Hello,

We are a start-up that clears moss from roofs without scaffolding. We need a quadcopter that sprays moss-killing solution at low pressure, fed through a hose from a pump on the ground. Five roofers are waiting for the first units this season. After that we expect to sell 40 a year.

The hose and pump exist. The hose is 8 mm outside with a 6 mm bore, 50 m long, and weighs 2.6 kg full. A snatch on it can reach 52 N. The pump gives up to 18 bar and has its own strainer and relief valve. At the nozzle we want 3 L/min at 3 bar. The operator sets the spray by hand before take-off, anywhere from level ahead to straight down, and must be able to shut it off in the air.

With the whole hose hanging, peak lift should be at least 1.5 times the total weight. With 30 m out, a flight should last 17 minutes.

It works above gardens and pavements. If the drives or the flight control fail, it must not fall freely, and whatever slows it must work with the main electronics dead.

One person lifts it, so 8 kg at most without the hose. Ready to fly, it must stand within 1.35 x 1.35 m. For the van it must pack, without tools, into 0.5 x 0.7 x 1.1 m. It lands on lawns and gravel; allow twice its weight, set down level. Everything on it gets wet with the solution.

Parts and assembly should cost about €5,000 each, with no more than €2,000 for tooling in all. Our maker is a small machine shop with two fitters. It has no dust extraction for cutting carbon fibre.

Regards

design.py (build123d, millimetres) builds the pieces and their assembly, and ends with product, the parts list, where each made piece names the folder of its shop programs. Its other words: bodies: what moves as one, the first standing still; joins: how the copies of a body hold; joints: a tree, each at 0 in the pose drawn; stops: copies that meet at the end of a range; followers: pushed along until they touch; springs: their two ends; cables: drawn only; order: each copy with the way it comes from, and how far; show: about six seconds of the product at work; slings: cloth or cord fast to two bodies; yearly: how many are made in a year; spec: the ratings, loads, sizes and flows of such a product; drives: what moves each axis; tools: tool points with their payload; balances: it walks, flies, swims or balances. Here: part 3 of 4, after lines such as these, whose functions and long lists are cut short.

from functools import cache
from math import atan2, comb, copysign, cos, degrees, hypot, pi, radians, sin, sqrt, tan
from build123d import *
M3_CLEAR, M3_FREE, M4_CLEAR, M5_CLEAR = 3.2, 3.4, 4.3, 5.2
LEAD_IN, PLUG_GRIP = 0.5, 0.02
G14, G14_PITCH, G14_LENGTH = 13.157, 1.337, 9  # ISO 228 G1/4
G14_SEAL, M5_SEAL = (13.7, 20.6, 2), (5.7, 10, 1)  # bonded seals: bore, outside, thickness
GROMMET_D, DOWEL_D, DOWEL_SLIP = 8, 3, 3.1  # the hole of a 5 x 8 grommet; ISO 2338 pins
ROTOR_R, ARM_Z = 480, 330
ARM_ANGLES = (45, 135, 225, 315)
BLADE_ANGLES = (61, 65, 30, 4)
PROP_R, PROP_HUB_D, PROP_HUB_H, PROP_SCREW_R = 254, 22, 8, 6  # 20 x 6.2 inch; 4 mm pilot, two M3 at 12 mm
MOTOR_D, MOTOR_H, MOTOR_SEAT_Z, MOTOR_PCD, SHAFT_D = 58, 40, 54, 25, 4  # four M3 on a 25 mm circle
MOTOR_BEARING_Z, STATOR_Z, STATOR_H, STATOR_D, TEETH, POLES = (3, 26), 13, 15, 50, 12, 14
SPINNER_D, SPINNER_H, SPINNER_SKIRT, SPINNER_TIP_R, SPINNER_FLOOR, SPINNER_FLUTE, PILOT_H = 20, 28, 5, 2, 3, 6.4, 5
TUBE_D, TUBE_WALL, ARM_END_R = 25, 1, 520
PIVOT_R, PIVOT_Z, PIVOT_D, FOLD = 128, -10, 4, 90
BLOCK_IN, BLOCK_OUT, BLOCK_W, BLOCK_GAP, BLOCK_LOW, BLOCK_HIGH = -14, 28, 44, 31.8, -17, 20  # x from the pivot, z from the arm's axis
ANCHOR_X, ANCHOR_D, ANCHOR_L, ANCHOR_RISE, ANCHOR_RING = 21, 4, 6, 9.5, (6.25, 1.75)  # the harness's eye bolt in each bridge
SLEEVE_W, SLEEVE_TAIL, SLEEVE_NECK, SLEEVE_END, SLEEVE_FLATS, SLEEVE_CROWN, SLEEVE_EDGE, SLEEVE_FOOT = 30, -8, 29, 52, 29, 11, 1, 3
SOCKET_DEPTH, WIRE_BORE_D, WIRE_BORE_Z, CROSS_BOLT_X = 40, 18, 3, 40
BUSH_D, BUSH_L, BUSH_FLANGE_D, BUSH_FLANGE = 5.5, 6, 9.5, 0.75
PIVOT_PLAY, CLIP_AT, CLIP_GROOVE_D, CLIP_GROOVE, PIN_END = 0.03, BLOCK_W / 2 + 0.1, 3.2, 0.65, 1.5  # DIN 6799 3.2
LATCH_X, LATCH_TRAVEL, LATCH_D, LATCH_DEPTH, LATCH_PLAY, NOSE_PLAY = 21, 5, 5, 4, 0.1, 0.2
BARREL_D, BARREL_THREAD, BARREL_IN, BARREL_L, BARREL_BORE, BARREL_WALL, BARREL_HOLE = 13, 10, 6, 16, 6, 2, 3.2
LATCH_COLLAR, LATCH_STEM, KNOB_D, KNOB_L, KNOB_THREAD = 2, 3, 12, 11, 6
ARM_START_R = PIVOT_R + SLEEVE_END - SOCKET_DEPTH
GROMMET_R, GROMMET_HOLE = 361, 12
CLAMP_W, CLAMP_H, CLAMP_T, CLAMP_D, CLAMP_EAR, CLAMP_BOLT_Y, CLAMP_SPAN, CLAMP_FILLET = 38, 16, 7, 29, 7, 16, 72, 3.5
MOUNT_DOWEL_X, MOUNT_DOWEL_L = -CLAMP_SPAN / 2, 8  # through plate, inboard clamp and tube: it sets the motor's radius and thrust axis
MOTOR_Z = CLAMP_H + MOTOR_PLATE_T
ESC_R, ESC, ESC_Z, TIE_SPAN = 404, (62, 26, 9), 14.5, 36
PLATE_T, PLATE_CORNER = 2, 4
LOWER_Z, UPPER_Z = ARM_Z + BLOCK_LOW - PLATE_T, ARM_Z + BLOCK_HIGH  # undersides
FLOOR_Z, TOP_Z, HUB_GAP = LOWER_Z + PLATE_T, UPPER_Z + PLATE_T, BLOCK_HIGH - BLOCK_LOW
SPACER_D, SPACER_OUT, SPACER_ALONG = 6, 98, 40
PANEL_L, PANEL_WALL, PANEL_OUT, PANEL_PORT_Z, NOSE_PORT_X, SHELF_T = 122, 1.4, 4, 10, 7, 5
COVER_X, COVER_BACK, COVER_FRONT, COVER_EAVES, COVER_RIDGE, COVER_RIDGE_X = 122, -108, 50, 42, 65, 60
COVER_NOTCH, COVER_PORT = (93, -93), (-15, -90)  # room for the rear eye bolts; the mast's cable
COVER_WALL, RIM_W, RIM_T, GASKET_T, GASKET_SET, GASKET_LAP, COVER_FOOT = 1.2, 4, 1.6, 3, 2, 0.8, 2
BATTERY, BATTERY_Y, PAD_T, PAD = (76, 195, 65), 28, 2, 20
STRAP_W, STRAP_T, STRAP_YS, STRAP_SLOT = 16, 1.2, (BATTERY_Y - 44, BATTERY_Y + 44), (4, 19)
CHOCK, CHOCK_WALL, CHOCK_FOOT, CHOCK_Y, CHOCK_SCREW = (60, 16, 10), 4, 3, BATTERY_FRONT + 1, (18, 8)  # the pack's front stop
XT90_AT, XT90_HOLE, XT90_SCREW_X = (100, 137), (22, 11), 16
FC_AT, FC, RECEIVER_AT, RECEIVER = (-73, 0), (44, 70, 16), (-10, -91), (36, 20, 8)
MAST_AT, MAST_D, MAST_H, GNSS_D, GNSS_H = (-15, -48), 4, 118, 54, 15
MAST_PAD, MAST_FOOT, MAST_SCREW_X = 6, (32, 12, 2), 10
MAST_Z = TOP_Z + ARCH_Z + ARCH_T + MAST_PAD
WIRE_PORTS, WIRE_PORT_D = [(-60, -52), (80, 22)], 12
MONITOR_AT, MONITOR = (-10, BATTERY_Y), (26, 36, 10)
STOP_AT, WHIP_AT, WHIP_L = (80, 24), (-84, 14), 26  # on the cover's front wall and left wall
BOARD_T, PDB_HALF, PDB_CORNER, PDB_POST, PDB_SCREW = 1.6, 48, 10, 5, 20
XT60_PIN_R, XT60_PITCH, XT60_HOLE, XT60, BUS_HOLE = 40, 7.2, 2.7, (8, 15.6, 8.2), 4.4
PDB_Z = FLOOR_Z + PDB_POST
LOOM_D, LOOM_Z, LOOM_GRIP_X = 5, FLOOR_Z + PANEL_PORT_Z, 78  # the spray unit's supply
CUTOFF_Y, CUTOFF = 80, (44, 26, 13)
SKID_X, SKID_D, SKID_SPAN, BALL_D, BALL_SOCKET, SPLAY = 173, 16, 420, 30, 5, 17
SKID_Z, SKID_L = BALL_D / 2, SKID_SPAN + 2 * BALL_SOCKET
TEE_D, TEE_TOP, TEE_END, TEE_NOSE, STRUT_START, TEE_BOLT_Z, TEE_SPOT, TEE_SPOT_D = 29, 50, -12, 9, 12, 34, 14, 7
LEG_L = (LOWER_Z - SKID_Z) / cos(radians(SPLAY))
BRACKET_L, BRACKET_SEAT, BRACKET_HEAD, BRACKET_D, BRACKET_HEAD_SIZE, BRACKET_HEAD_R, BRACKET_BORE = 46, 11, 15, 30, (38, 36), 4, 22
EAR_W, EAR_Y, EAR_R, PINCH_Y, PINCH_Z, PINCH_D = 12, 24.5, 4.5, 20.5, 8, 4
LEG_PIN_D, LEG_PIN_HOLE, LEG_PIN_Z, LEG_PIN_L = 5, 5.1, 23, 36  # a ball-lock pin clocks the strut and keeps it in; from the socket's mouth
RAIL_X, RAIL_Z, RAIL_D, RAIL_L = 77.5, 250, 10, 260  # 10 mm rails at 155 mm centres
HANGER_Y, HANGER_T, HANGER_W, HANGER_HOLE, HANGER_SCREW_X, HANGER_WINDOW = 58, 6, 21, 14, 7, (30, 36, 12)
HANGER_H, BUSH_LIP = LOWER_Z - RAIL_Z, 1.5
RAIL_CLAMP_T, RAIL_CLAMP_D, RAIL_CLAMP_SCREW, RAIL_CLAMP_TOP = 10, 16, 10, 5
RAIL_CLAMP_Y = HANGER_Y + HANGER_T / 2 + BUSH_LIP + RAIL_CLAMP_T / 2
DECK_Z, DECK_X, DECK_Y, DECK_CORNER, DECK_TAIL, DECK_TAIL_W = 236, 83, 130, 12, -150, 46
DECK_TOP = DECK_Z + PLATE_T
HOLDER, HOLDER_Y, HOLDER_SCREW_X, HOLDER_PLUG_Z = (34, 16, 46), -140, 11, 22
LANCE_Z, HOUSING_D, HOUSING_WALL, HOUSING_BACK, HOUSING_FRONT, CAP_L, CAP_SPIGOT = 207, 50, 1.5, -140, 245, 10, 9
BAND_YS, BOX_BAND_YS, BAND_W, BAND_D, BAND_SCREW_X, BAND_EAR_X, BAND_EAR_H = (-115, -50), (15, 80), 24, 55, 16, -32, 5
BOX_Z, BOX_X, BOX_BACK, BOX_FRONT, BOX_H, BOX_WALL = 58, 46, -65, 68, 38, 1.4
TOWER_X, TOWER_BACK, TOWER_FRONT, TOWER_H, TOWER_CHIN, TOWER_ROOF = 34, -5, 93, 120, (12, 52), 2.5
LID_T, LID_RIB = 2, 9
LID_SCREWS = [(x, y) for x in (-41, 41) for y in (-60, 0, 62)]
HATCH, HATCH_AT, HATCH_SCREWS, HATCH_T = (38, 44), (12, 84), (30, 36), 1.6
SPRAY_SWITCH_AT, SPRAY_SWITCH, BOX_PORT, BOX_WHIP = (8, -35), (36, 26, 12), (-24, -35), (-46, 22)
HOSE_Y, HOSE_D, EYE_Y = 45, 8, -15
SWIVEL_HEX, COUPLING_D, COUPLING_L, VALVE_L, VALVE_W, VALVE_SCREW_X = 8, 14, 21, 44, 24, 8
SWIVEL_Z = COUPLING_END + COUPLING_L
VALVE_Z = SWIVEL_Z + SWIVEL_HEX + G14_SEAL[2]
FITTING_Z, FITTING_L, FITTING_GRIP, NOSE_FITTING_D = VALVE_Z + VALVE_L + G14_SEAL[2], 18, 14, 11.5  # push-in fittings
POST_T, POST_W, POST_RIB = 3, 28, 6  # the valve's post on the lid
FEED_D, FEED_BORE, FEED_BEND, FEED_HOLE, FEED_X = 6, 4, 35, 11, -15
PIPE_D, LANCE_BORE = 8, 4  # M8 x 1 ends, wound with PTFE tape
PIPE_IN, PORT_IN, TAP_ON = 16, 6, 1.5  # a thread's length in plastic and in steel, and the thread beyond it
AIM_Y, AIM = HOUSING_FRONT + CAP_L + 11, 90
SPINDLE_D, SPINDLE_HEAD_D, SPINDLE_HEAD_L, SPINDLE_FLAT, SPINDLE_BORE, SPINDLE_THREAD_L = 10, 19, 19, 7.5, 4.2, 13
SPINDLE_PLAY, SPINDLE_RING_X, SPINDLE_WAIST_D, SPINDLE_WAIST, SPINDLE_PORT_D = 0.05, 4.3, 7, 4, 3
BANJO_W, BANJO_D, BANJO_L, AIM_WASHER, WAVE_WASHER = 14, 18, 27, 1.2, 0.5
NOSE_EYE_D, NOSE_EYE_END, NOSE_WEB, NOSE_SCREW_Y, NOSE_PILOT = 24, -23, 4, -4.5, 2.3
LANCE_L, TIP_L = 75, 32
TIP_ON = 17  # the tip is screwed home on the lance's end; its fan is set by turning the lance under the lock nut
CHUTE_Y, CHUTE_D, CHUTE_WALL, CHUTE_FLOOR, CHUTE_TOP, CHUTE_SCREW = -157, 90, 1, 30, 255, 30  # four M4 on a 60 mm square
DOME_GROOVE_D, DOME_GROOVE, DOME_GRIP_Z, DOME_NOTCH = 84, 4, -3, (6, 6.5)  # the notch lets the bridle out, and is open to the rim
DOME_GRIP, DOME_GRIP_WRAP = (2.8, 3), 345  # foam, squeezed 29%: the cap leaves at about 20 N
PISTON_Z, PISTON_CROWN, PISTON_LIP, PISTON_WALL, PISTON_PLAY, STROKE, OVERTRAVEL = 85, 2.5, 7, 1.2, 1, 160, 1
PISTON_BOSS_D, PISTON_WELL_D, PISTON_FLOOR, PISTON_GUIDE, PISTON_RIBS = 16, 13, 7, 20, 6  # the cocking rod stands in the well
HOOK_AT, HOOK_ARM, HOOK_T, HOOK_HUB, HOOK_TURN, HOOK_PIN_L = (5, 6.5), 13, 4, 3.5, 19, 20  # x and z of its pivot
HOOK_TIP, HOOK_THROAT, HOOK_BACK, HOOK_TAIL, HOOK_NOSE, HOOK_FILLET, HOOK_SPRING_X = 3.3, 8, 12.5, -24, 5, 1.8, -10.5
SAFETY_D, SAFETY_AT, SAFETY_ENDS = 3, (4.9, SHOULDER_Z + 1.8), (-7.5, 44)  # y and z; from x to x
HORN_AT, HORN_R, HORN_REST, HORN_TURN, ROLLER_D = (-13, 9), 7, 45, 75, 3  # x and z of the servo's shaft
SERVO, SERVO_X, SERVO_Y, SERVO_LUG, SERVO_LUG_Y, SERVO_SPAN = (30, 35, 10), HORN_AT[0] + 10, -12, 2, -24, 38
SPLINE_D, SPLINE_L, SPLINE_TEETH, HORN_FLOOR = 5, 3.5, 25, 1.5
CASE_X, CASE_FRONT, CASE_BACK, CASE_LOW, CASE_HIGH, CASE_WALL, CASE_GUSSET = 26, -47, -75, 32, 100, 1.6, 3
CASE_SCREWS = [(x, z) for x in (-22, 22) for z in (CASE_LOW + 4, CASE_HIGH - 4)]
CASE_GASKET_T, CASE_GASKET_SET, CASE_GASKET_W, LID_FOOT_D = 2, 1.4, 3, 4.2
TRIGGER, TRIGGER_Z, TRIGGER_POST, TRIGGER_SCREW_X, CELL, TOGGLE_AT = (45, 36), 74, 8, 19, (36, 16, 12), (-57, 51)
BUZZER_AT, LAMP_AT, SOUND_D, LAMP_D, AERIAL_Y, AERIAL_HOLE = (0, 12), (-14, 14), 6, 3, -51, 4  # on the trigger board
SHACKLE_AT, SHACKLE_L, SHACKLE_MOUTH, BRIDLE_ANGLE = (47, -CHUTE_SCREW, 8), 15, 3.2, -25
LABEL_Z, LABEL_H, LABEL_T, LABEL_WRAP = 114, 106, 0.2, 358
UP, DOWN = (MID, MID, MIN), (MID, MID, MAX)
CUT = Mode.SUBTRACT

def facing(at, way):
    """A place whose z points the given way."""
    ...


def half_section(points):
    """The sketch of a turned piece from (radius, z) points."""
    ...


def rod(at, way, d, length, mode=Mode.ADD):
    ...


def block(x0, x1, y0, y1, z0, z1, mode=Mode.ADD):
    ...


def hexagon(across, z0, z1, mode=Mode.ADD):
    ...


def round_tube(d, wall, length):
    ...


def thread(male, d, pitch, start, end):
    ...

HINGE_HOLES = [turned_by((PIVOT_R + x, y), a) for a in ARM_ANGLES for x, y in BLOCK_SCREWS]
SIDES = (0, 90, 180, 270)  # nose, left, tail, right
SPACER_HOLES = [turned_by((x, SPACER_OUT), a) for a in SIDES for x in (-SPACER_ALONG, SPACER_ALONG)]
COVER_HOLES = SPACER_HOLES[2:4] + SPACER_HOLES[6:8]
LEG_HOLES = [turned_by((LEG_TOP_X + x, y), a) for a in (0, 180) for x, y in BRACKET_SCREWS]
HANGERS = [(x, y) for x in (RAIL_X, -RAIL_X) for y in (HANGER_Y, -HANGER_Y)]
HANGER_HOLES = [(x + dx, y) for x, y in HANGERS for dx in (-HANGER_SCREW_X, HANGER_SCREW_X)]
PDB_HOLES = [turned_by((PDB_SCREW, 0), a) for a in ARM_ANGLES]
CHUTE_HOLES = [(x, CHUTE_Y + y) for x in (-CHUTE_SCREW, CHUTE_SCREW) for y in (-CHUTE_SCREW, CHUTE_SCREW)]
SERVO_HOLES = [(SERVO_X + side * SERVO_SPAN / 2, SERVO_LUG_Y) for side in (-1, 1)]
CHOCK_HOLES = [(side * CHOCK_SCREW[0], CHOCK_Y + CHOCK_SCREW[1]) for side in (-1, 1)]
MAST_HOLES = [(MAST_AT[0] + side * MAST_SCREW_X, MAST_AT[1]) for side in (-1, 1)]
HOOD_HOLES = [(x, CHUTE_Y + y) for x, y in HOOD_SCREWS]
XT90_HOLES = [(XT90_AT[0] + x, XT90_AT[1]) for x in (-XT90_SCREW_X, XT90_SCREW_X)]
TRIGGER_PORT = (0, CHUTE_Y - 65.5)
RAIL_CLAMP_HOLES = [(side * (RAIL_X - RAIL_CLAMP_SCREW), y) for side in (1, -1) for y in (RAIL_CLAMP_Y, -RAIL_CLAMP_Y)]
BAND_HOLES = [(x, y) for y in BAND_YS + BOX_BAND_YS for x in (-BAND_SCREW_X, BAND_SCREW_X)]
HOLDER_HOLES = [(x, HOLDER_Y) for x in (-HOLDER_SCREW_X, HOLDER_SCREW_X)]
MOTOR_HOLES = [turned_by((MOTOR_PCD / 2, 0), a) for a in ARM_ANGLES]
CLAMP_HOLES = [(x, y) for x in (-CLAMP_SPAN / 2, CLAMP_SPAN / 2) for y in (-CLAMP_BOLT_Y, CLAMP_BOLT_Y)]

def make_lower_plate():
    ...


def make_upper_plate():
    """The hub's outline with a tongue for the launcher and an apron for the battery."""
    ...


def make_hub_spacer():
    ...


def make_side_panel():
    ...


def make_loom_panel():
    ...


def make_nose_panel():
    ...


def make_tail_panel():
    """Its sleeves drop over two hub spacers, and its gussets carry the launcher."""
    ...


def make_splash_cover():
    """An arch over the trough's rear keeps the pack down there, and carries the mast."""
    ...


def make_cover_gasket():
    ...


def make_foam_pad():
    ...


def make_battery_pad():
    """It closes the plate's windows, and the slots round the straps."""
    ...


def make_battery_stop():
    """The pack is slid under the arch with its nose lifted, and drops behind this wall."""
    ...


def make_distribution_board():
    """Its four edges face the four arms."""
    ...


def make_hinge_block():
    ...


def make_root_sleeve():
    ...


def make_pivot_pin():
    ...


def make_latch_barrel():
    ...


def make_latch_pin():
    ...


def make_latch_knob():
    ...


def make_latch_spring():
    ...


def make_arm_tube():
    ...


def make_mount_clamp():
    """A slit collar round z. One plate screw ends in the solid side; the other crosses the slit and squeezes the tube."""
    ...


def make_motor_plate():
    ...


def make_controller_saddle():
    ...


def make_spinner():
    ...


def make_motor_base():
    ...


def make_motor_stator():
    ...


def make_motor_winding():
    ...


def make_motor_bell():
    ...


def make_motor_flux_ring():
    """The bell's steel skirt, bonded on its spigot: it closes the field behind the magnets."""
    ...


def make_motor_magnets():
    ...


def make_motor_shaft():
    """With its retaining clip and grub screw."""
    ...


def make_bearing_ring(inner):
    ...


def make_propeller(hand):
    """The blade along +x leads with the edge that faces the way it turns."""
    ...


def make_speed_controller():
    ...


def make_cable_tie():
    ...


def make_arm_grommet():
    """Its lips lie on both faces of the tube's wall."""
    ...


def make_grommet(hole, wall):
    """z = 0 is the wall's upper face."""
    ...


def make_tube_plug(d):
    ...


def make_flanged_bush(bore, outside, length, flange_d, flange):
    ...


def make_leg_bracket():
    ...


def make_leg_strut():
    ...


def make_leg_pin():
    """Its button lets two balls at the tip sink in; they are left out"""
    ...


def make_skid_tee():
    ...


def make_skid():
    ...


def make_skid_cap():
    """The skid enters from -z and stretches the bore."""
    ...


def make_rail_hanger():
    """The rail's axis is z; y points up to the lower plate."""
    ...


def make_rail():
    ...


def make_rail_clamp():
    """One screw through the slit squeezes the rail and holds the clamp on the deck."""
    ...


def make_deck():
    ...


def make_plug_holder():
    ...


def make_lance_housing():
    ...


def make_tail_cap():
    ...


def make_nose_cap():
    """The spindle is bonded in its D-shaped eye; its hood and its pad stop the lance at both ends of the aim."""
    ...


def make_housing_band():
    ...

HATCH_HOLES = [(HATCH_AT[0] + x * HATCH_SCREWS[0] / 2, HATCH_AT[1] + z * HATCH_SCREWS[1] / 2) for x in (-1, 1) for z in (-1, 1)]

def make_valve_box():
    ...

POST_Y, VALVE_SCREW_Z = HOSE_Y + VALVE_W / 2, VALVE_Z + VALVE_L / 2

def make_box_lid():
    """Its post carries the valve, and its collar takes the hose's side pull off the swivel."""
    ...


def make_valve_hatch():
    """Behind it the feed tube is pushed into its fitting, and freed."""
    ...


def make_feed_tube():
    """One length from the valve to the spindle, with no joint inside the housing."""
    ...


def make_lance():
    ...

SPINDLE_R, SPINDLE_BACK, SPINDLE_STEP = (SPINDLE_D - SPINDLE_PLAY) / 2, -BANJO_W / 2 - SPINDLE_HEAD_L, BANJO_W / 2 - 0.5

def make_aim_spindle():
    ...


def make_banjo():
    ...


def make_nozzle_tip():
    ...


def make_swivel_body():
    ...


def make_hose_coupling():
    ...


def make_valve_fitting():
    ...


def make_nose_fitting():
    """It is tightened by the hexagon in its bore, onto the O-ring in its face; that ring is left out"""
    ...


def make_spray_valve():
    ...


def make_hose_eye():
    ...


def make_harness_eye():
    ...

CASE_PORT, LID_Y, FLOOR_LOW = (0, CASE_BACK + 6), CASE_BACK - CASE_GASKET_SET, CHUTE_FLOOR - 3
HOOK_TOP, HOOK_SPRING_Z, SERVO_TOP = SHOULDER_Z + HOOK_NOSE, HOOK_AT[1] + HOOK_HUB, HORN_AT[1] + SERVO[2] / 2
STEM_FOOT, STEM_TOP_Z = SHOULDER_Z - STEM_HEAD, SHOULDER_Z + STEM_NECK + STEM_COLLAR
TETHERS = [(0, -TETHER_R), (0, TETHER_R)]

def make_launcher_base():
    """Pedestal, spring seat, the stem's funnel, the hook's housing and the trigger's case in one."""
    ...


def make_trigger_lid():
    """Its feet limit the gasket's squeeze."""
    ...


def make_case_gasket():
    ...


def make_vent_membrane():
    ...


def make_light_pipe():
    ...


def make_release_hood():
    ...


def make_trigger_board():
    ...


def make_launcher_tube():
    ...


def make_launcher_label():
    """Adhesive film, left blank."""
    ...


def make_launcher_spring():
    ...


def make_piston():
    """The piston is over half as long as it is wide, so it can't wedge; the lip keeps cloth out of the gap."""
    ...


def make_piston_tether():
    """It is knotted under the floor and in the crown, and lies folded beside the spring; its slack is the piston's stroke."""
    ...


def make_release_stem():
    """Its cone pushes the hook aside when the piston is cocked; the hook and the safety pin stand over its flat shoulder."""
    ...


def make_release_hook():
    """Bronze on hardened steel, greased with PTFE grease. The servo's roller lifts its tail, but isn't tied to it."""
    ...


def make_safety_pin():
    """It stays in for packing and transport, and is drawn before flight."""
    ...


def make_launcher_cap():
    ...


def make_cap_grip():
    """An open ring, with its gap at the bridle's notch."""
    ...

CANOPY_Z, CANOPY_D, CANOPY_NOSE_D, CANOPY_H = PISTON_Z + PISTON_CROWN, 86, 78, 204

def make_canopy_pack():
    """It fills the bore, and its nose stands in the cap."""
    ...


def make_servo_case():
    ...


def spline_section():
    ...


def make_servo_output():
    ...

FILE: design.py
@cache
def make_servo_horn():
    top = SPLINE_L + HORN_FLOOR
    with BuildPart() as horn:
        rod((0, 0, top), (0, 0, -1), 8, top - 0.5)
        with BuildSketch(Plane.XY.offset(top)):
            with Locations((HORN_R / 2, 0)):
                SlotCenterToCenter(HORN_R, 5)
        extrude(amount=-3)
        rod((HORN_R, 0, top), (0, 0, 1), ROLLER_D, HOOK_T / 2 - SERVO_Y - top)
        extrude(spline_section(), SPLINE_L, mode=CUT)
        rod((0, 0, 0), (0, 0, 1), M3_CLEAR, top, CUT)
    return horn.part


@cache
def make_shackle_bow():
    """It stands on its pin, which lies along y."""
    with BuildPart() as bow:
        for side in (-1, 1):
            rod((0, side * 2.3, 0), (0, side, 0), 8, 4)
            rod((0, side * 4.3, 0), (0, 0, 1), 3.4, SHACKLE_L - 4.3)
        with BuildSketch(Plane.XY.offset(SHACKLE_L - 4.3)):
            with Locations((0, 4.3)):
                Circle(1.7)
        revolve(axis=Axis((0, 0, SHACKLE_L - 4.3), (1, 0, 0)), revolution_arc=180)
        rod((0, -7, 0), (0, 1, 0), 4, 14, CUT)
    return bow.part


@cache
def make_shackle_pin():
    with BuildPart() as pin:
        rod((0, -6.3, 0), (0, 1, 0), 4, 12.6)
        rod((0, 6.3, 0), (0, 1, 0), 6.5, 3)
    return pin.part


# ---------------------------------------------------------------- bought electrics
@cache
def make_module(size, corner=2):
    with BuildPart() as module:
        Box(*size, align=UP)
        fillet(module.edges().filter_by(Axis.Z), corner)
    return module.part


@cache
def make_battery():
    with BuildPart() as battery:
        Box(*BATTERY, align=UP)
        fillet(battery.edges().filter_by(Axis.Y), 4)
    return battery.part


@cache
def make_battery_strap():
    width, height = BATTERY[0], BATTERY[2] + PAD_T + PLATE_T
    with BuildPart() as strap:
        with BuildSketch(Plane.XZ):
            for grow, mode in ((STRAP_T, Mode.ADD), (0, CUT)):
                with BuildSketch(mode=mode) as loop:
                    Rectangle(width + 2 * grow, height + 2 * grow)
                    fillet(loop.vertices().group_by(Axis.Y)[-1], 4 + grow)
        extrude(amount=STRAP_W / 2, both=True)
        block(14, 24, -STRAP_W / 2 - 2, STRAP_W / 2 + 2, height / 2 + 0.5, height / 2 + 3.5)
    return strap.part


@cache
def make_cord_grip():
    height = LOOM_Z - FLOOR_Z
    with BuildPart() as grip:
        Box(14, 14, 1.5, align=UP)
        Box(8, LOOM_D + 3, height, align=UP)
        rod((-4, 0, height), (1, 0, 0), LOOM_D + 3, 8)
        rod((-4, 0, height), (1, 0, 0), LOOM_D, 8, CUT)
    return grip.part


@cache
def make_receiver_mast():
    with BuildPart() as mast:
        with BuildSketch():
            SlotOverall(*MAST_FOOT[:2])
            with GridLocations(2 * MAST_SCREW_X, 0, 2, 1):
                Circle(M3_CLEAR / 2, mode=CUT)
        extrude(amount=MAST_FOOT[2])
        revolve(half_section([(0, 0), (4.5, 0), (4.5, 14), (MAST_D / 2, 17), (MAST_D / 2, MAST_H - 12), (4, MAST_H - 9), (4, MAST_H - 5), (14, MAST_H - 1.5), (14, MAST_H), (0, MAST_H)]), Axis.Z)
    return mast.part


@cache
def make_gnss_receiver():
    with BuildPart() as receiver:
        Cylinder(GNSS_D / 2, GNSS_H, align=UP)
        fillet(receiver.edges().sort_by(Axis.Z)[-1], 7)
        fillet(receiver.edges().sort_by(Axis.Z)[0], 2)
    return receiver.part


@cache
def make_whip_antenna():
    with BuildPart() as whip:
        revolve(half_section([(0, -7), (3, -7), (3, 0), (4.5, 0), (4.5, 3), (2, 6), (1.6, WHIP_L - 0.5), (1, WHIP_L), (0, WHIP_L)]), Axis.Z)
    return whip.part


@cache
def make_xt60_socket(grow=0):
    """Its nose points along x; the origin is between the pins, on its underside."""
    length, width, height = XT60
    with BuildPart() as socket:
        block(0, length, -width / 2, width / 2, 0, height)
        block(length, length + 7.4, 1 - width / 2 - grow, width / 2 - 1 + grow, 1 - grow, height - 1 + grow)
        chamfer(socket.edges().filter_by(Axis.X).group_by(Axis.X)[-1].group_by(Axis.Y)[0], 2)
    return socket.part


XT60_PLUG_END = XT60[0] + 16


@cache
def make_xt60_plug():
    length, width, height = XT60
    with BuildPart() as plug:
        block(length, XT60_PLUG_END, -width / 2, width / 2, 0, height)
        chamfer(plug.edges().filter_by(Axis.X).group_by(Axis.Y)[0], 2.5)
        add(make_xt60_socket(-PLUG_GRIP), mode=CUT)
    return plug.part


XT90_PITCH, XT90_TOP = 11, 44


@cache
def make_xt90_socket():
    with BuildPart() as socket:
        with BuildSketch():
            SlotOverall(2 * XT90_SCREW_X + 10, 15)
            with Locations((-XT90_SCREW_X, 0), (XT90_SCREW_X, 0)):
                Circle(M3_CLEAR / 2, mode=CUT)
        extrude(amount=2.5)
        with BuildSketch(Plane.XY.offset(-PLATE_T)):
            RectangleRounded(XT90_HOLE[0] - 0.4, XT90_HOLE[1] - 0.4, 2)
        extrude(amount=18)
        block(-9, 9, -4, 4, 5, 16, CUT)
    return socket.part


@cache
def make_xt90_plug():
    with BuildPart() as plug:
        block(-9 - PLUG_GRIP, 9 + PLUG_GRIP, -4 - PLUG_GRIP, 4 + PLUG_GRIP, 5, 16)
        with BuildSketch(Plane.XY.offset(16)):
            RectangleRounded(24, 13, 2)
        extrude(amount=XT90_TOP - 16)
    return plug.part


@cache
def make_push_switch():
    with BuildPart() as switch:
        block(-3, 3, -0.3, 0.3, -19.1, -14)
        rod((0, 0, -14), (0, 0, 1), 9.5, 11)
        rod((0, 0, -3), (0, 0, 1), 6, 7)
        rod((0, 0, 4), (0, 0, 1), 4.6, 5)
    return switch.part


@cache
def make_toggle_switch():
    with BuildPart() as switch:
        block(-5, 5, -0.4, 0.4, -18.1, -13)
        block(-6.5, 6.5, -4, 4, -13, -3)
        rod((0, 0, -3), (0, 0, 1), 6, 8)
        rod((0, 0, 5), (0, 0, 1), 3, 9.7)
    return switch.part


# ---------------------------------------------------------------- standard parts
def shank(d, length):
    revolve(half_section([(0, 0), (0, -length), (0.38 * d, -length), (d / 2, 0.12 * d - length), (d / 2, 0)]), Axis.Z)


@cache
def make_button_screw(d, length):
    with BuildPart() as screw:
        shank(d, length)
        revolve(half_section([(0, 0), (0.95 * d, 0), (0.95 * d, 0.08 * d), (0.86 * d, 0.22 * d), (0.66 * d, 0.41 * d), (0.38 * d, 0.55 * d), (0, 0.55 * d)]), Axis.Z)
        hexagon({3: 2, 4: 2.5, 5: 3}[d], 0.22 * d, d, CUT)
    return screw.part


@cache
def make_cap_screw(length):
    with BuildPart() as screw:
        shank(3, length)
        revolve(half_section([(0, 0), (2.75, 0), (2.75, 2.7), (2.5, 3), (0, 3)]), Axis.Z)
        hexagon(2.5, 1.35, 3, CUT)
    return screw.part


@cache
def make_tapping_screw(d, length):
    with BuildPart() as screw:
        revolve(half_section([(0, -length), (0.1 * d, -length), (d / 2, 0.8 * d - length), (d / 2, 0), (0.95 * d, 0), (0.95 * d, 0.48 * d), (0.62 * d, 0.83 * d), (0, 0.83 * d)]), Axis.Z)
        block(-0.45 * d, 0.45 * d, -0.1 * d, 0.1 * d, 0.4 * d, d, CUT)
        block(-0.1 * d, 0.1 * d, -0.45 * d, 0.45 * d, 0.4 * d, d, CUT)
    return screw.part


@cache
def make_set_screw(d, length):
    with BuildPart() as screw:
        shank(d, length)
        hexagon(round(d / 2, 1), -0.39 * length, 0, CUT)
    return screw.part


@cache
def make_thumb_screw():
    with BuildPart() as screw:
        shank(PINCH_D, EAR_W)
        revolve(half_section([(0, 0), (4, 0), (4, 6), (7.6, 6), (8, 6.4), (8, 9.1), (7.6, 9.5), (0, 9.5)]), Axis.Z)
    return screw.part


@cache
def make_dowel(length):
    with BuildPart() as dowel:
        Cylinder(DOWEL_D / 2, length, align=UP)
        chamfer(dowel.edges().filter_by(GeomType.CIRCLE), 0.3)
    return dowel.part


@cache
def make_locknut(d):
    across, height, top = {3: (5.5, 2.4, 4), 5: (8, 4.7, 6.2), 6: (10, 5.2, 7)}[d]
    with BuildPart() as nut:
        hexagon(across, 0, height)
        with Locations((0, 0, height)):
            Cone(0.47 * across, 0.4 * across, top - height, align=UP)
        Cylinder(d / 2, top, align=UP, mode=CUT)
    return nut.part


@cache
def make_thin_nut(d=6):
    across, height = {6: (10, 3), 8: (13, 4)}[d]
    with BuildPart() as nut:
        hexagon(across, 0, height)
        Cylinder(d / 2, height, align=UP, mode=CUT)
    return nut.part


@cache
def make_knurled_nut():
    with BuildPart() as nut:
        revolve(half_section([(2.5, 0), (5, 0), (5, 6.5), (10, 6.5), (10, 11.5), (2.5, 11.5)]), Axis.Z)
    return nut.part


@cache
def make_ring(bore, outside, height):
    with BuildPart() as ring:
        round_tube(outside, (outside - bore) / 2, height)
    return ring.part


@cache
def make_insert(d, length):
    with BuildPart() as insert:
        rod((0, 0, 0), (0, 0, -1), d + 1, length)
        rod((0, 0, 0), (0, 0, -1), d, length, CUT)
    return insert.part


@cache
def make_e_clip():
    with BuildPart() as clip:
        round_tube(7, 1.9, 0.6)
        block(0, 4, -1.35, 1.35, 0, 0.6, CUT)
    return clip.part


@cache
def make_o_ring(bore=8, cord=1):
    with BuildPart() as ring:
        Torus((bore + cord) / 2, cord / 2)
    return ring.part


# ---------------------------------------------------------------- places
X, Y, Z = Vector(1, 0, 0), Vector(0, 1, 0), Vector(0, 0, 1)
ARMS = [Pos(0, 0, ARM_Z) * Rot(0, 0, a) for a in ARM_ANGLES]
HINGES = [arm * Pos(PIVOT_R, 0, 0) for arm in ARMS]
LATCHES = [hinge * facing((LATCH_X, BLOCK_W / 2, PIVOT_Z), Y) for hinge in HINGES]
MOUNTS = [arm * Pos(ROTOR_R, 0, 0) for arm in ARMS]
MOTORS = [mount * Pos(0, 0, MOTOR_Z) for mount in MOUNTS]
ROTORS = [motor * Rot(0, 0, blade - arm) for motor, blade, arm in zip(MOTORS, BLADE_ANGLES, ARM_ANGLES)]
SOCKETS = [Rot(0, 0, a) * Pos(XT60_PIN_R, 0, PDB_Z + BOARD_T) for a in ARM_ANGLES]
LEGS = [Rot(0, 0, a) * Pos(SKID_X, 0, SKID_Z) * Rot(0, -SPLAY, 0) for a in (0, 180)]
BRACKETS = [leg * Pos(0, 0, LEG_L) for leg in LEGS]
PANELS = [Rot(0, 0, a) * Pos(0, SPACER_OUT, FLOOR_Z) for a in SIDES]
COVER = Pos(0, 0, TOP_Z)
LAUNCHER = Pos(0, CHUTE_Y, TOP_Z)
BOX = Pos(0, 0, BOX_Z)
SPINDLE = Location(Plane((0, AIM_Y, LANCE_Z), x_dir=-Z, z_dir=X))
LANCE_Y = AIM_Y + BANJO_L - PIPE_IN
SPRAY_SOCKET = Pos(0, HOLDER_Y - HOLDER[1] / 2 + XT60[0], DECK_TOP + HOLDER_PLUG_Z - XT60[2] / 2) * Rot(0, 0, -90)
FC_PADS = [(FC_AT[0], FC_AT[1] + y) for y in (-22, 22)]
TRIGGER_PLACE = LAUNCHER * Location(Plane((0, CASE_FRONT - TRIGGER_POST, TRIGGER_Z), x_dir=X, z_dir=-Y))
HOOK = LAUNCHER * Location(Plane((HOOK_AT[0], 0, HOOK_AT[1]), x_dir=X, z_dir=-Y))
HORN = LAUNCHER * Location(Plane((HORN_AT[0], SERVO_Y, HORN_AT[1]), x_dir=-X, z_dir=Y)) * Rot(0, 0, -HORN_REST)
SAFETY = LAUNCHER * Location(Plane((SAFETY_ENDS[1], *SAFETY_AT), x_dir=Z, z_dir=X))
CAP = LAUNCHER * Pos(0, 0, CHUTE_TOP) * Rot(0, 0, BRIDLE_ANGLE)
LID = LAUNCHER * Location(Plane((0, LID_Y, 0), x_dir=X, z_dir=-Y))
LEG_PINS = [bracket * facing((BRACKET_D / 2, 0, LEG_PIN_Z - BRACKET_L), X) for bracket in BRACKETS]
PANEL_PORTS = [PANELS[side] * facing((x, PANEL_OUT + PANEL_WALL, PANEL_PORT_Z), Y) for side, x in ((0, -NOSE_PORT_X), (0, NOSE_PORT_X), (2, 0), (3, 0))]
BATTERY_TOP = TOP_Z + PAD_T + BATTERY[2]
PINCH_YS = BAND_YS + BOX_BAND_YS


def above(points, z):
    return [Pos(x, y, z) for x, y in points]


def below(points, z):
    return [facing((x, y, z), -Z) for x, y in points]


if __name__ == "__main__":
    assembly = Compound(children=[
        Pos(0, 0, LOWER_Z) * make_lower_plate(),  # Lower plate-1
        Pos(0, 0, UPPER_Z) * make_upper_plate(),  # Upper plate-1
        *[p * make_grommet(WIRE_PORT_D, PLATE_T) for p in above([*WIRE_PORTS, TRIGGER_PORT], TOP_Z)],  # Plate grommet
        *[p * make_hub_spacer() for p in above(SPACER_HOLES, FLOOR_Z)],  # Hub spacer
        PANELS[0] * make_nose_panel(),  # Nose panel-1
        PANELS[1] * make_side_panel(),  # Side panel-1
        PANELS[3] * make_loom_panel(),  # Loom panel-1
        PANELS[2] * make_tail_panel(),  # Tail panel-1
        *[p * make_grommet(GROMMET_D, PANEL_WALL) for p in PANEL_PORTS],  # Panel grommet
        *[p * make_button_screw(3, 8) for p in below(SPACER_HOLES + HINGE_HOLES, LOWER_Z)],  # Lower plate screw
        *[p * make_button_screw(3, 8) for p in above([h for h in SPACER_HOLES if h not in COVER_HOLES] + HINGE_HOLES, TOP_Z)],  # Upper plate screw
        COVER * make_splash_cover(),  # Splash cover-1
        COVER * make_cover_gasket(),  # Cover gasket-1
        *[p * make_button_screw(3, 10) for p in above(COVER_HOLES, TOP_Z + COVER_FOOT)],  # Cover screw
        COVER * Pos(*COVER_PORT, COVER_RIDGE) * make_grommet(GROMMET_D, COVER_WALL),  # Cover grommet-1

        *[p * make_hinge_block() for p in HINGES],  # Hinge block
        *[p * Pos(ANCHOR_X, 0, TOP_Z - ARM_Z) * make_harness_eye() for p in HINGES],  # Harness eye
        *[p * make_root_sleeve() for p in HINGES],  # Root sleeve
        *[p * facing((0, s * SLEEVE_W / 2, PIVOT_Z), Y * s) * make_flanged_bush(PIVOT_D + 0.02, BUSH_D, BUSH_L, BUSH_FLANGE_D, BUSH_FLANGE) for p in HINGES for s in (-1, 1)],  # Pivot bush
        *[p * facing((0, 0, PIVOT_Z), Y) * make_pivot_pin() for p in HINGES],  # Pivot pin

        *[p * Location(Plane((0, s * CLIP_AT, PIVOT_Z), x_dir=-Z, z_dir=Y * s)) * make_e_clip() for p in HINGES for s in (-1, 1)],  # Pivot clip
        *[p * make_latch_barrel() for p in LATCHES],  # Latch barrel
        *[p * make_latch_pin() for p in LATCHES],  # Latch pin
        *[p * Pos(0, 0, LATCH_COLLAR) * make_latch_spring() for p in LATCHES],  # Latch spring
        LAUNCHER * Pos(HOOK_SPRING_X, 0, HOOK_SPRING_Z) * make_latch_spring(),  # Latch spring-5
        *[p * Pos(0, 0, BARREL_L) * make_latch_knob() for p in LATCHES],  # Latch knob
        *[p * Pos(ARM_START_R, 0, 0) * make_arm_tube() for p in ARMS],  # Arm tube
        *[p * facing((CROSS_BOLT_X, SLEEVE_FLATS / 2, 0), Y) * make_cap_screw(35) for p in HINGES],  # Arm bolt
        *[p * facing((CROSS_BOLT_X, -SLEEVE_FLATS / 2, 0), -Y) * make_locknut(3) for p in HINGES],  # Arm nut
        *[p * Pos(GROMMET_R, 0, 0) * make_arm_grommet() for p in ARMS],  # Arm grommet
        *[p * facing((ARM_END_R, 0, 0), X) * make_tube_plug(TUBE_D) for p in ARMS],  # Arm plug
        *[p * Location(Plane((x, 0, 0), x_dir=Y, z_dir=X)) * make_mount_clamp() for p in MOUNTS for x in (-CLAMP_SPAN / 2, CLAMP_SPAN / 2)],  # Mount clamp
        *[p * Pos(0, 0, CLAMP_H) * make_motor_plate() for p in MOUNTS],  # Motor plate
        *[p * Pos(MOUNT_DOWEL_X, 0, MOTOR_Z - MOUNT_DOWEL_L) * make_dowel(MOUNT_DOWEL_L) for p in MOUNTS],  # Mount dowel
        *[p * q * make_cap_screw(25) for p in MOUNTS for q in above(CLAMP_HOLES[1::2], MOTOR_Z)],  # Mount pinch screw
        *[p * q * make_cap_screw(10) for p in MOUNTS for q in above(CLAMP_HOLES[0::2], MOTOR_Z)],  # Mount screw
        *[p * q * make_button_screw(3, 8) for p in MOUNTS for q in below(MOTOR_HOLES, CLAMP_H)],  # Motor screw
        *[p * make_motor_base() for p in MOTORS],  # Motor base
        *[p * make_motor_stator() for p in MOTORS],  # Motor stator
        *[p * make_motor_winding() for p in MOTORS],  # Motor winding
        *[p * Pos(0, 0, z) * make_bearing_ring(False) for p in MOTORS for z in MOTOR_BEARING_Z],  # Motor bearing outer ring
        *[p * Pos(0, 0, z) * make_bearing_ring(True) for p in ROTORS for z in MOTOR_BEARING_Z],  # Motor bearing inner ring
        *[p * make_motor_shaft() for p in ROTORS],  # Motor shaft
        *[p * make_motor_bell() for p in ROTORS],  # Motor bell
        *[p * make_motor_flux_ring() for p in ROTORS],  # Motor flux ring
        *[p * make_motor_magnets() for p in ROTORS],  # Motor magnets
        *[p * Pos(0, 0, MOTOR_SEAT_Z) * make_propeller(1) for p in ROTORS[0::2]],  # Anticlockwise propeller
        *[p * Pos(0, 0, MOTOR_SEAT_Z) * make_propeller(-1) for p in ROTORS[1::2]],  # Clockwise propeller
        *[p * Pos(0, 0, MOTOR_SEAT_Z + PROP_HUB_H) * make_spinner() for p in ROTORS],  # Spinner
        *[p * Pos(s * PROP_SCREW_R, 0, MOTOR_SEAT_Z + PROP_HUB_H + SPINNER_FLOOR) * make_cap_screw(16) for p in ROTORS for s in (-1, 1)],  # Propeller screw
        *[p * Pos(ESC_R, 0, 0) * make_controller_saddle() for p in ARMS],  # Controller saddle
        *[p * Pos(ESC_R, 0, ESC_Z) * make_speed_controller() for p in ARMS],  # Speed controller
        *[p * Pos(ESC_R + s * TIE_SPAN / 2, 0, 0) * make_cable_tie() for p in ARMS for s in (-1, 1)],  # Cable tie

        Pos(0, 0, PDB_Z) * make_distribution_board(),  # Distribution board-1
        *[p * make_ring(M3_CLEAR, 6, PDB_POST) for p in above(PDB_HOLES, FLOOR_Z)],  # Board post
        *[p * make_button_screw(3, 14) for p in above(PDB_HOLES, PDB_Z + BOARD_T)],  # Board screw
        *[p * make_locknut(3) for p in below(PDB_HOLES, LOWER_Z)],  # Board nut
        *[p * make_xt60_socket() for p in SOCKETS],  # Arm socket
        *[p * make_xt60_plug() for p in SOCKETS],  # Arm power plug
        Pos(0, CUTOFF_Y, FLOOR_Z + PAD_T) * make_module(CUTOFF),  # Cut-off switch-1
        Pos(LOOM_GRIP_X, 0, FLOOR_Z) * make_cord_grip(),  # Cord grip-1
        Pos(*XT90_AT, TOP_Z) * make_xt90_socket(),  # Battery socket-1
        Pos(*XT90_AT, TOP_Z) * make_xt90_plug(),  # Battery plug-1
        *[p * make_button_screw(3, 10) for p in above(XT90_HOLES, TOP_Z + 2.5)],  # Socket screw
        *[p * make_locknut(3) for p in below(XT90_HOLES, UPPER_Z)],  # Socket nut
        Pos(0, BATTERY_Y, TOP_Z) * make_battery_pad(),  # Battery pad-1
        Pos(0, BATTERY_Y, TOP_Z + PAD_T) * make_battery(),  # Battery-1
        Pos(0, CHOCK_Y, TOP_Z) * make_battery_stop(),  # Battery stop-1
        *[p * make_button_screw(3, 10) for p in above(CHOCK_HOLES, TOP_Z + CHOCK_FOOT)],  # Stop screw
        *[p * make_locknut(3) for p in below(CHOCK_HOLES, UPPER_Z)],  # Stop nut
        *[Pos(0, y, (UPPER_Z + TOP_Z + PAD_T + BATTERY[2]) / 2) * make_battery_strap() for y in STRAP_YS],  # Battery strap
        Pos(0, CUTOFF_Y, FLOOR_Z) * make_foam_pad(),  # Foam pad-1
        *[p * make_foam_pad() for p in above(FC_PADS, TOP_Z) + above([MAST_AT], MAST_Z + MAST_H) + above([RECEIVER_AT], TOP_Z)],  # Foam pad
        BOX * facing((*SPRAY_SWITCH_AT, BOX_H - BOX_WALL), -Z) * make_foam_pad(),  # Foam pad-6
        Pos(*MONITOR_AT, BATTERY_TOP) * make_foam_pad(),  # Foam pad-7
        Pos(*MONITOR_AT, BATTERY_TOP + PAD_T) * make_module(MONITOR),  # Cell monitor-1
        Pos(*FC_AT, TOP_Z + PAD_T) * make_module(FC, 4),  # Flight controller-1
        Pos(*MAST_AT, MAST_Z) * make_receiver_mast(),  # Receiver mast-1
        *[p * make_button_screw(3, 6) for p in above(MAST_HOLES, MAST_Z + MAST_FOOT[2])],  # Mast screw
        Pos(*MAST_AT, MAST_Z + MAST_H + PAD_T) * make_gnss_receiver(),  # Satellite receiver-1
        Pos(*RECEIVER_AT, TOP_Z + PAD_T) * make_module(RECEIVER),  # Radio receiver-1
        COVER * facing((STOP_AT[0], COVER_FRONT, STOP_AT[1]), Y) * make_push_switch(),  # Stop button-1
        *[p * make_whip_antenna() for p in (COVER * facing((-COVER_X, *WHIP_AT), -X), BOX * facing((-BOX_X, *BOX_WHIP), -X))],  # Whip antenna
        *[p * make_thin_nut() for p in (COVER * facing((COVER_WALL - COVER_X, *WHIP_AT), X), BOX * facing((BOX_WALL - BOX_X, *BOX_WHIP), X))],  # Antenna nut
        *[p * make_thin_nut() for p in (COVER * facing((STOP_AT[0], COVER_FRONT, STOP_AT[1]), Y), LAUNCHER * facing((-CASE_X, *TOGGLE_AT), -X))],  # Switch nut

        *[p * make_leg_bracket() for p in BRACKETS],  # Leg bracket
        *[p * make_button_screw(3, 8) for p in above(LEG_HOLES + HANGER_HOLES, FLOOR_Z)],  # Bracket screw
        *[p * facing((EAR_W / 2, PINCH_Y, PINCH_Z - BRACKET_L), X) * make_thumb_screw() for p in BRACKETS],  # Leg pinch screw
        *[p * make_leg_pin() for p in LEG_PINS],  # Leg pin
        *[p * Pos(0, 0, STRUT_START) * make_leg_strut() for p in LEGS],  # Leg strut
        *[p * make_skid_tee() for p in LEGS],  # Skid tee
        *[p * facing((TEE_SPOT, 0, TEE_BOLT_Z), X) * make_cap_screw(35) for p in LEGS],  # Tee bolt
        *[p * facing((-TEE_SPOT, 0, TEE_BOLT_Z), -X) * make_locknut(3) for p in LEGS],  # Tee nut
        *[p * facing((0, 0, -SKID_D / 2 - 4), -Z) * make_set_screw(4, 4) for p in LEGS],  # Skid screw
        *[p * facing((0, -SKID_L / 2, 0), Y) * make_skid() for p in LEGS],  # Skid
        *[p * facing((0, s * SKID_SPAN / 2, 0), Y * s) * make_skid_cap() for p in LEGS for s in (-1, 1)],  # Skid cap

        *[Pos(x, y, RAIL_Z) * Rot(90, 0, 0) * make_rail_hanger() for x, y in HANGERS],  # Rail hanger
        *[facing((x, y, RAIL_Z), Y * y) * Pos(0, 0, HANGER_T / 2) * make_flanged_bush(RAIL_D, HANGER_HOLE, HANGER_T + BUSH_LIP, 17, BUSH_LIP) for x, y in HANGERS],  # Rail bush
        *[facing((x, -RAIL_L / 2, RAIL_Z), Y) * make_rail() for x in (RAIL_X, -RAIL_X)],  # Rail
        *[Pos(s * RAIL_X, y, RAIL_Z) * Rot(0, 0, 90 - 90 * s) * make_rail_clamp() for s in (1, -1) for y in (RAIL_CLAMP_Y, -RAIL_CLAMP_Y)],  # Rail clamp
        *[p * make_cap_screw(25) for p in below(RAIL_CLAMP_HOLES, DECK_Z)],  # Rail clamp screw
        *[p * make_locknut(3) for p in above(RAIL_CLAMP_HOLES, RAIL_Z + RAIL_CLAMP_TOP)],  # Rail clamp nut
        Pos(0, 0, DECK_Z) * make_deck(),  # Deck-1
        Pos(0, HOLDER_Y, DECK_TOP) * make_plug_holder(),  # Plug holder-1
        *[p * make_button_screw(3, 6) for p in above(BAND_HOLES, DECK_TOP) + below(HOLDER_HOLES, DECK_Z)],  # Deck screw
        SPRAY_SOCKET * make_xt60_socket(),  # Spray socket-1
        SPRAY_SOCKET * make_xt60_plug(),  # Spray plug-1

        Pos(0, 0, LANCE_Z) * make_lance_housing(),  # Lance housing-1
        Pos(0, HOUSING_BACK, LANCE_Z) * Rot(0, 0, 180) * make_tail_cap(),  # Tail cap-1
        Pos(0, HOUSING_FRONT, LANCE_Z) * make_nose_cap(),  # Nose cap-1
        facing((0, HOUSING_FRONT + NOSE_SCREW_Y, LANCE_Z - HOUSING_D / 2), -Z) * make_tapping_screw(2.9, 9.5),  # Nose screw-1
        *[Pos(0, y, LANCE_Z) * make_housing_band() for y in BAND_YS],  # Housing band
        *[Pos(BAND_EAR_X, y, LANCE_Z + BAND_EAR_H) * make_button_screw(3, 16) for y in PINCH_YS],  # Band screw
        *[facing((BAND_EAR_X, y, LANCE_Z - BAND_EAR_H), -Z) * make_locknut(3) for y in PINCH_YS],  # Band nut
        BOX * make_valve_box(),  # Valve box-1
        BOX * make_box_lid(),  # Box lid-1
        *[p * make_button_screw(3, 6) for p in below(LID_SCREWS, BOX_Z - LID_T)],  # Lid screw
        *[p * make_insert(3, 4) for p in above(BAND_HOLES, DECK_Z) + below(HOLDER_HOLES, DECK_TOP) + below(LID_SCREWS, BOX_Z) + above(MAST_HOLES, MAST_Z)],  # Insert
        BOX * Location(Plane((HATCH_AT[0], TOWER_BACK, HATCH_AT[1]), x_dir=X, z_dir=-Y)) * make_valve_hatch(),  # Valve hatch-1
        *[BOX * facing((x, TOWER_BACK - HATCH_T, z), -Y) * make_tapping_screw(2.2, 6.5) for x, z in HATCH_HOLES],  # Hatch screw
        BOX * Pos(*BOX_PORT, BOX_H) * make_grommet(GROMMET_D, BOX_WALL),  # Box grommet-1
        BOX * facing((*SPRAY_SWITCH_AT, BOX_H - BOX_WALL - PAD_T), -Z) * make_module(SPRAY_SWITCH),  # Spray switch-1
        Pos(0, EYE_Y, BOX_Z - LID_T) * make_hose_eye(),  # Hose eye-1
        Pos(0, EYE_Y, BOX_Z + 2) * make_ring(6.4, 12, 1.6),  # Eye washer-1
        Pos(0, EYE_Y, BOX_Z + 3.6) * make_locknut(6),  # Eye nut-1
        Pos(0, HOSE_Y, SWIVEL_Z) * make_swivel_body(),  # Swivel body-1
        Pos(0, HOSE_Y, SWIVEL_Z) * make_hose_coupling(),  # Hose coupling-1
        Pos(0, HOSE_Y, VALVE_Z) * make_spray_valve(),  # Spray valve-1
        *[facing((s * VALVE_SCREW_X, POST_Y + POST_T, VALVE_SCREW_Z), Y) * make_button_screw(3, 8) for s in (-1, 1)],  # Valve screw
        *[Pos(0, HOSE_Y, z - G14_SEAL[2]) * make_ring(*G14_SEAL) for z in (VALVE_Z, FITTING_Z)],  # Port seal
        Pos(0, HOSE_Y, FITTING_Z) * make_valve_fitting(),  # Valve fitting-1
        make_feed_tube(),  # Feed tube-1
        facing((FEED_X, AIM_Y - SPINDLE_FLAT, LANCE_Z), -Y) * make_nose_fitting(),  # Nose fitting-1
        SPINDLE * make_aim_spindle(),  # Aim spindle-1
        SPINDLE * facing((0, 0, SPINDLE_BACK), -Z) * make_ring(*M5_SEAL),  # Plug seal-1
        SPINDLE * facing((0, 0, SPINDLE_BACK - M5_SEAL[2]), -Z) * make_button_screw(5, 6),  # Spindle plug-1
        *[SPINDLE * Pos(0, 0, s * SPINDLE_RING_X) * make_o_ring() for s in (-1, 1)],  # O-ring
        SPINDLE * make_banjo(),  # Banjo-1
        SPINDLE * Pos(0, 0, BANJO_W / 2) * make_ring(5.3, 15, AIM_WASHER),  # Aim washer-1
        SPINDLE * Pos(0, 0, BANJO_W / 2 + AIM_WASHER) * make_ring(5.3, 10, WAVE_WASHER),  # Aim wave washer-1
        SPINDLE * Pos(0, 0, BANJO_W / 2 + AIM_WASHER + WAVE_WASHER) * make_knurled_nut(),  # Aim nut-1
        facing((0, LANCE_Y, LANCE_Z), Y) * make_lance(),  # Lance-1
        facing((0, AIM_Y + BANJO_L, LANCE_Z), Y) * make_thin_nut(PIPE_D),  # Lance nut-1
        Location(Plane((0, LANCE_Y + LANCE_L - TIP_ON, LANCE_Z), x_dir=X, z_dir=Y)) * make_nozzle_tip(),  # Nozzle tip-1

        LAUNCHER * make_launcher_base(),  # Launcher base-1
        *[p * make_insert(4, 6) for p in below(CHUTE_HOLES, TOP_Z)],  # Launcher insert
        *[p * make_button_screw(4, 14) for p in below(CHUTE_HOLES, UPPER_Z - SHELF_T)],  # Launcher screw
        LAUNCHER * Pos(0, 0, CHUTE_FLOOR) * make_launcher_tube(),  # Launcher tube-1
        LAUNCHER * Pos(0, 0, LABEL_Z) * Rot(0, 0, 90) * make_launcher_label(),  # Launcher label-1
        LAUNCHER * Pos(0, 0, CHUTE_FLOOR) * make_launcher_spring(),  # Launcher spring-1
        LAUNCHER * Pos(0, 0, PISTON_Z) * make_piston(),  # Piston-1
        LAUNCHER * make_release_stem(),  # Release stem-1
        LAUNCHER * Pos(0, 0, STEM_TOP_Z + PISTON_FLOOR) * make_locknut(5),  # Stem nut-1
        *[LAUNCHER * p * make_piston_tether() for p in above(TETHERS, 0)],  # Piston tether
        LAUNCHER * Pos(0, 0, CANOPY_Z) * make_canopy_pack(),  # Canopy pack-1
        CAP * make_launcher_cap(),  # Launcher cap-1
        CAP * Pos(0, 0, DOME_GRIP_Z - DOME_GRIP[1] / 2) * make_cap_grip(),  # Cap grip-1
        HOOK * make_release_hook(),  # Release hook-1
        HOOK * Pos(0, 0, -SERVO_Y - HOOK_PIN_L - 0.2) * make_dowel(HOOK_PIN_L),  # Hook pin-1
        SAFETY * make_safety_pin(),  # Safety pin-1
        LAUNCHER * make_servo_case(),  # Release servo-1
        HORN * make_servo_output(),  # Servo output-1
        HORN * make_servo_horn(),  # Servo horn-1
        HORN * Pos(0, 0, SPLINE_L + HORN_FLOOR) * make_button_screw(3, 6),  # Horn screw-1
        *[LAUNCHER * p * make_tapping_screw(2.2, 9.5) for p in below(SERVO_HOLES, SERVO_TOP - SERVO_LUG)],  # Servo screw
        LAUNCHER * make_release_hood(),  # Release hood-1
        *[p * make_tapping_screw(2.9, 9.5) for p in below(HOOD_HOLES, UPPER_Z)],  # Hood screw
        LAUNCHER * Pos(*SHACKLE_AT) * make_shackle_bow(),  # Shackle bow-1
        LAUNCHER * Pos(*SHACKLE_AT) * make_shackle_pin(),  # Shackle pin-1
        TRIGGER_PLACE * make_trigger_board(),  # Trigger board-1
        *[TRIGGER_PLACE * Pos(x, 0, BOARD_T) * make_tapping_screw(2.2, 6.5) for x in (-TRIGGER_SCREW_X, TRIGGER_SCREW_X)],  # Trigger screw
        LAUNCHER * facing((0, CASE_FRONT, TRIGGER_Z), -Y) * make_module((18, 18, 4)),  # Trigger receiver-1
        LAUNCHER * Pos(0, CASE_FRONT - CELL[1] / 2, CASE_LOW + CASE_WALL) * make_module(CELL),  # Trigger battery-1
        LAUNCHER * Location(Plane((-CASE_X, *TOGGLE_AT), x_dir=Y, z_dir=-X)) * make_toggle_switch(),  # Arming switch-1
        LAUNCHER * Pos(0, AERIAL_Y, CASE_HIGH) * make_grommet(AERIAL_HOLE, CASE_WALL),  # Aerial grommet-1
        LAUNCHER * Pos(0, LID_Y, 0) * make_trigger_lid(),  # Trigger lid-1
        LID * Pos(0, 0, -CASE_GASKET_T) * make_case_gasket(),  # Case gasket-1
        LID * facing((BUZZER_AT[0], TRIGGER_Z + BUZZER_AT[1], 0), -Z) * make_vent_membrane(),  # Vent membrane-1
        LID * Pos(LAMP_AT[0], TRIGGER_Z + LAMP_AT[1], CASE_WALL) * make_light_pipe(),  # Light pipe-1
        *[LID * p * make_tapping_screw(2.2, 9.5) for p in above(CASE_SCREWS, CASE_WALL)],  # Case screw
    ])


# ---------------------------------------------------------------- the product
BLACK, CARBON, ORANGE, YELLOW, GREY = "#1d1e22 plastic", "#16171a plastic", "#e8591c plastic", "#eeb93c plastic", "#3a3c43 plastic"
ANODISED, STAINLESS = "#202126 anodised", "stainless steel"
LAMINATE = "phenolic laminate"
AL, PA12, ACETAL = "aluminium 6061-T6", "PA12", "acetal (POM)"
MADE = [
    (LAMINATE, CARBON, "Lower plate", "Upper plate", "Deck", "Motor plate", "Arm tube", "Leg strut", "Skid", "Rail", "Launcher tube"),
    (AL, ANODISED, "Hub spacer", "Hinge block", "Root sleeve", "Latch barrel", "Latch knob", "Mount clamp", "Leg bracket", "Skid tee", "Rail hanger"),
    (AL, "aluminium", "Spinner"),
    ("stainless steel 420", STAINLESS, "Pivot pin", "Latch pin", "Release stem"),
    ("phosphor bronze", "phosphor bronze", "Release hook"),
    ("stainless steel 316", STAINLESS, "Lance", "Aim spindle"),
    ("stainless steel 304", STAINLESS, "Latch spring"),
    ("spring steel", "zinc steel", "Launcher spring"),
    (ACETAL, BLACK, "Banjo"),
    (PA12, BLACK, "Nose panel", "Side panel", "Loom panel", "Tail panel", "Splash cover", "Battery stop", "Controller saddle", "Rail clamp", "Housing band", "Launcher base",
     "Piston", "Trigger lid"),
    (PA12, GREY, "Valve box", "Box lid", "Valve hatch"),
    (PA12, ORANGE, "Tail cap", "Nose cap", "Launcher cap", "Release hood"),
    (PA12, YELLOW, "Plug holder"),
    ("ASA", ORANGE, "Lance housing"),
    ("PET", "white plastic", "Launcher label"),
    ("rubber EPDM", "black rubber", "Skid cap"),
    ("foam", "black rubber", "Cover gasket", "Foam pad", "Battery pad", "Cap grip", "Case gasket"),
    ("FR4", "green plastic", "Distribution board", "Trigger board"),
]
STANDARD = {
    "ISO7380 M3x6": ("Deck screw", "Lid screw", "Mast screw", "Horn screw"), "ISO7380 M3x8": ("Lower plate screw", "Upper plate screw", "Motor screw", "Bracket screw", "Valve screw"),
    "ISO7380 M3x10": ("Cover screw", "Socket screw", "Stop screw"), "ISO7380 M3x14": ("Board screw",), "ISO7380 M3x16": ("Band screw",), "ISO7380 M4x14": ("Launcher screw",),
    "ISO7380 M5x6": ("Spindle plug",), "ISO4762 M3x16": ("Propeller screw",), "ISO4762 M3x25": ("Rail clamp screw", "Mount pinch screw"),
    "ISO4762 M3x35": ("Arm bolt", "Tee bolt"), "ISO4762 M3x10": ("Mount screw",),
    "ISO10511 M3": ("Arm nut", "Board nut", "Socket nut", "Stop nut", "Tee nut", "Rail clamp nut", "Band nut"),
    "ISO7040 M5": ("Stem nut",), "ISO7040 M6": ("Eye nut",), "ISO4035 M6x0.75": ("Antenna nut", "Switch nut"), "ISO4035 M8x1": ("Lance nut",), "DIN466 M5": ("Aim nut",), "ISO7089 M6": ("Eye washer",),
    "ISO4026 M4x4": ("Skid screw",), "ISO2338 3x8": ("Mount dowel",), "ISO2338 3x20": ("Hook pin",), "DIN6799 3.2": ("Pivot clip",), "DIN137 M5": ("Aim wave washer",),
    "TAPPING 2.2x6.5": ("Hatch screw", "Trigger screw"), "TAPPING 2.2x9.5": ("Case screw", "Servo screw"), "TAPPING 2.9x9.5": ("Hood screw", "Nose screw"),
    "INSERT M3x4": ("Insert",), "INSERT M4x6": ("Launcher insert",), "ORING 8x1": ("O-ring",),
}
MOTOR = "brushless outrunner motor 5015, 330 rpm/V, 22.2 V 700 W, N42SH magnets"
SWIVEL = "rotary push-in coupling G1/4 for 8 mm hose, 25 bar"
RELEASE = "sealed wing servo 30 x 10 x 35, steel gears, 7.4 V 1.6 A, 0.95 N m, with a 25-tooth roller horn"


def bought(name, finish, material, grams, *threads):
    return {"bought": name, "finish": finish, "material": material, "grams": grams, **({"threads": list(threads)} if threads else {})}


def port(male, start, end):
    return thread(male, G14, G14_PITCH, (0, 0, start), (0, 0, end))


PIECES = {name: {"folder": name.lower().replace(" ", "_"), "material": material, "finish": finish} for material, finish, *names in MADE for name in names}
PIECES |= {name: {"bought": size} for size, names in STANDARD.items() for name in names}
for size, names in STANDARD.items():  # stainless for the spray, the socket screws blackened; screws into metal get thread locker
    for name in names * size.startswith(("ISO", "DIN", "TAPPING")):
        PIECES[name] |= {"material": "stainless steel 316", "finish": "blackened steel" if size.startswith(("ISO7380", "ISO4762")) else STAINLESS}
PIECES["O-ring"] |= {"material": "rubber FKM"}
PIECES |= {
    "Motor base": bought(MOTOR, ANODISED, AL, 22, *[thread(False, 3, 0.5, (x, y, 0), (x, y, 5.8)) for x, y in MOTOR_HOLES]),
    "Motor stator": bought(MOTOR, "steel", "electrical steel M270-35A", 68),
    "Motor winding": bought(MOTOR, "copper", "copper", 38),
    "Motor bearing outer ring": bought(MOTOR, STAINLESS, "stainless steel 420", 2),
    "Motor bearing inner ring": bought(MOTOR, STAINLESS, "stainless steel 420", 1),
    "Motor shaft": bought(MOTOR, STAINLESS, "stainless steel 420", 7),
    "Motor bell": bought(MOTOR, ANODISED, AL, 36, *[thread(False, 3, 0.5, (x, 0, MOTOR_SEAT_Z), (x, 0, MOTOR_SEAT_Z - 6.5)) for x in (-PROP_SCREW_R, PROP_SCREW_R)]),
    "Motor flux ring": bought(MOTOR, "#202126 paint", "mild steel S235", 44),
    "Motor magnets": bought(MOTOR, "nickel", "NdFeB", 17),
    "Anticlockwise propeller": bought("carbon propeller 20 x 6.2 inch, anticlockwise", CARBON, "carbon fibre", 42),
    "Clockwise propeller": bought("carbon propeller 20 x 6.2 inch, clockwise", CARBON, "carbon fibre", 42),
    "Speed controller": bought("potted brushless speed controller 6S 40 A", BLACK, "PA6", 26),
    "Cable tie": bought("cable tie 3.6 x 150", BLACK, "PA6", 0.6) | {"flexible": True},
    "Pivot bush": bought("flanged plain bush 4 x 5.5 x 6", GREY, ACETAL, 0.2),

    "Arm grommet": bought("rubber grommet for a 12 mm hole", "black rubber", "rubber EPDM", 0.3),
    "Arm plug": bought("ribbed rubber end plug for 25 mm tube", "black rubber", "rubber EPDM", 2),
    "Rail bush": bought("flanged rubber bush 10 x 14 x 6", "black rubber", "rubber EPDM", 1),
    **{name: bought("rubber grommet 5 x 8", "black rubber", "rubber EPDM", 0.3) for name in ("Box grommet", "Panel grommet", "Cover grommet")},
    "Aerial grommet": bought("rubber grommet 1 x 4", "black rubber", "rubber EPDM", 0.1),
    "Vent membrane": bought("self-adhesive waterproof vent membrane, 11 mm", BLACK, "PET", 0.1),
    "Light pipe": bought("sealed light pipe 3 x 19", "clear", "PC", 0.2),
    "Plate grommet": bought("rubber grommet 9 x 12", "black rubber", "rubber EPDM", 0.5),
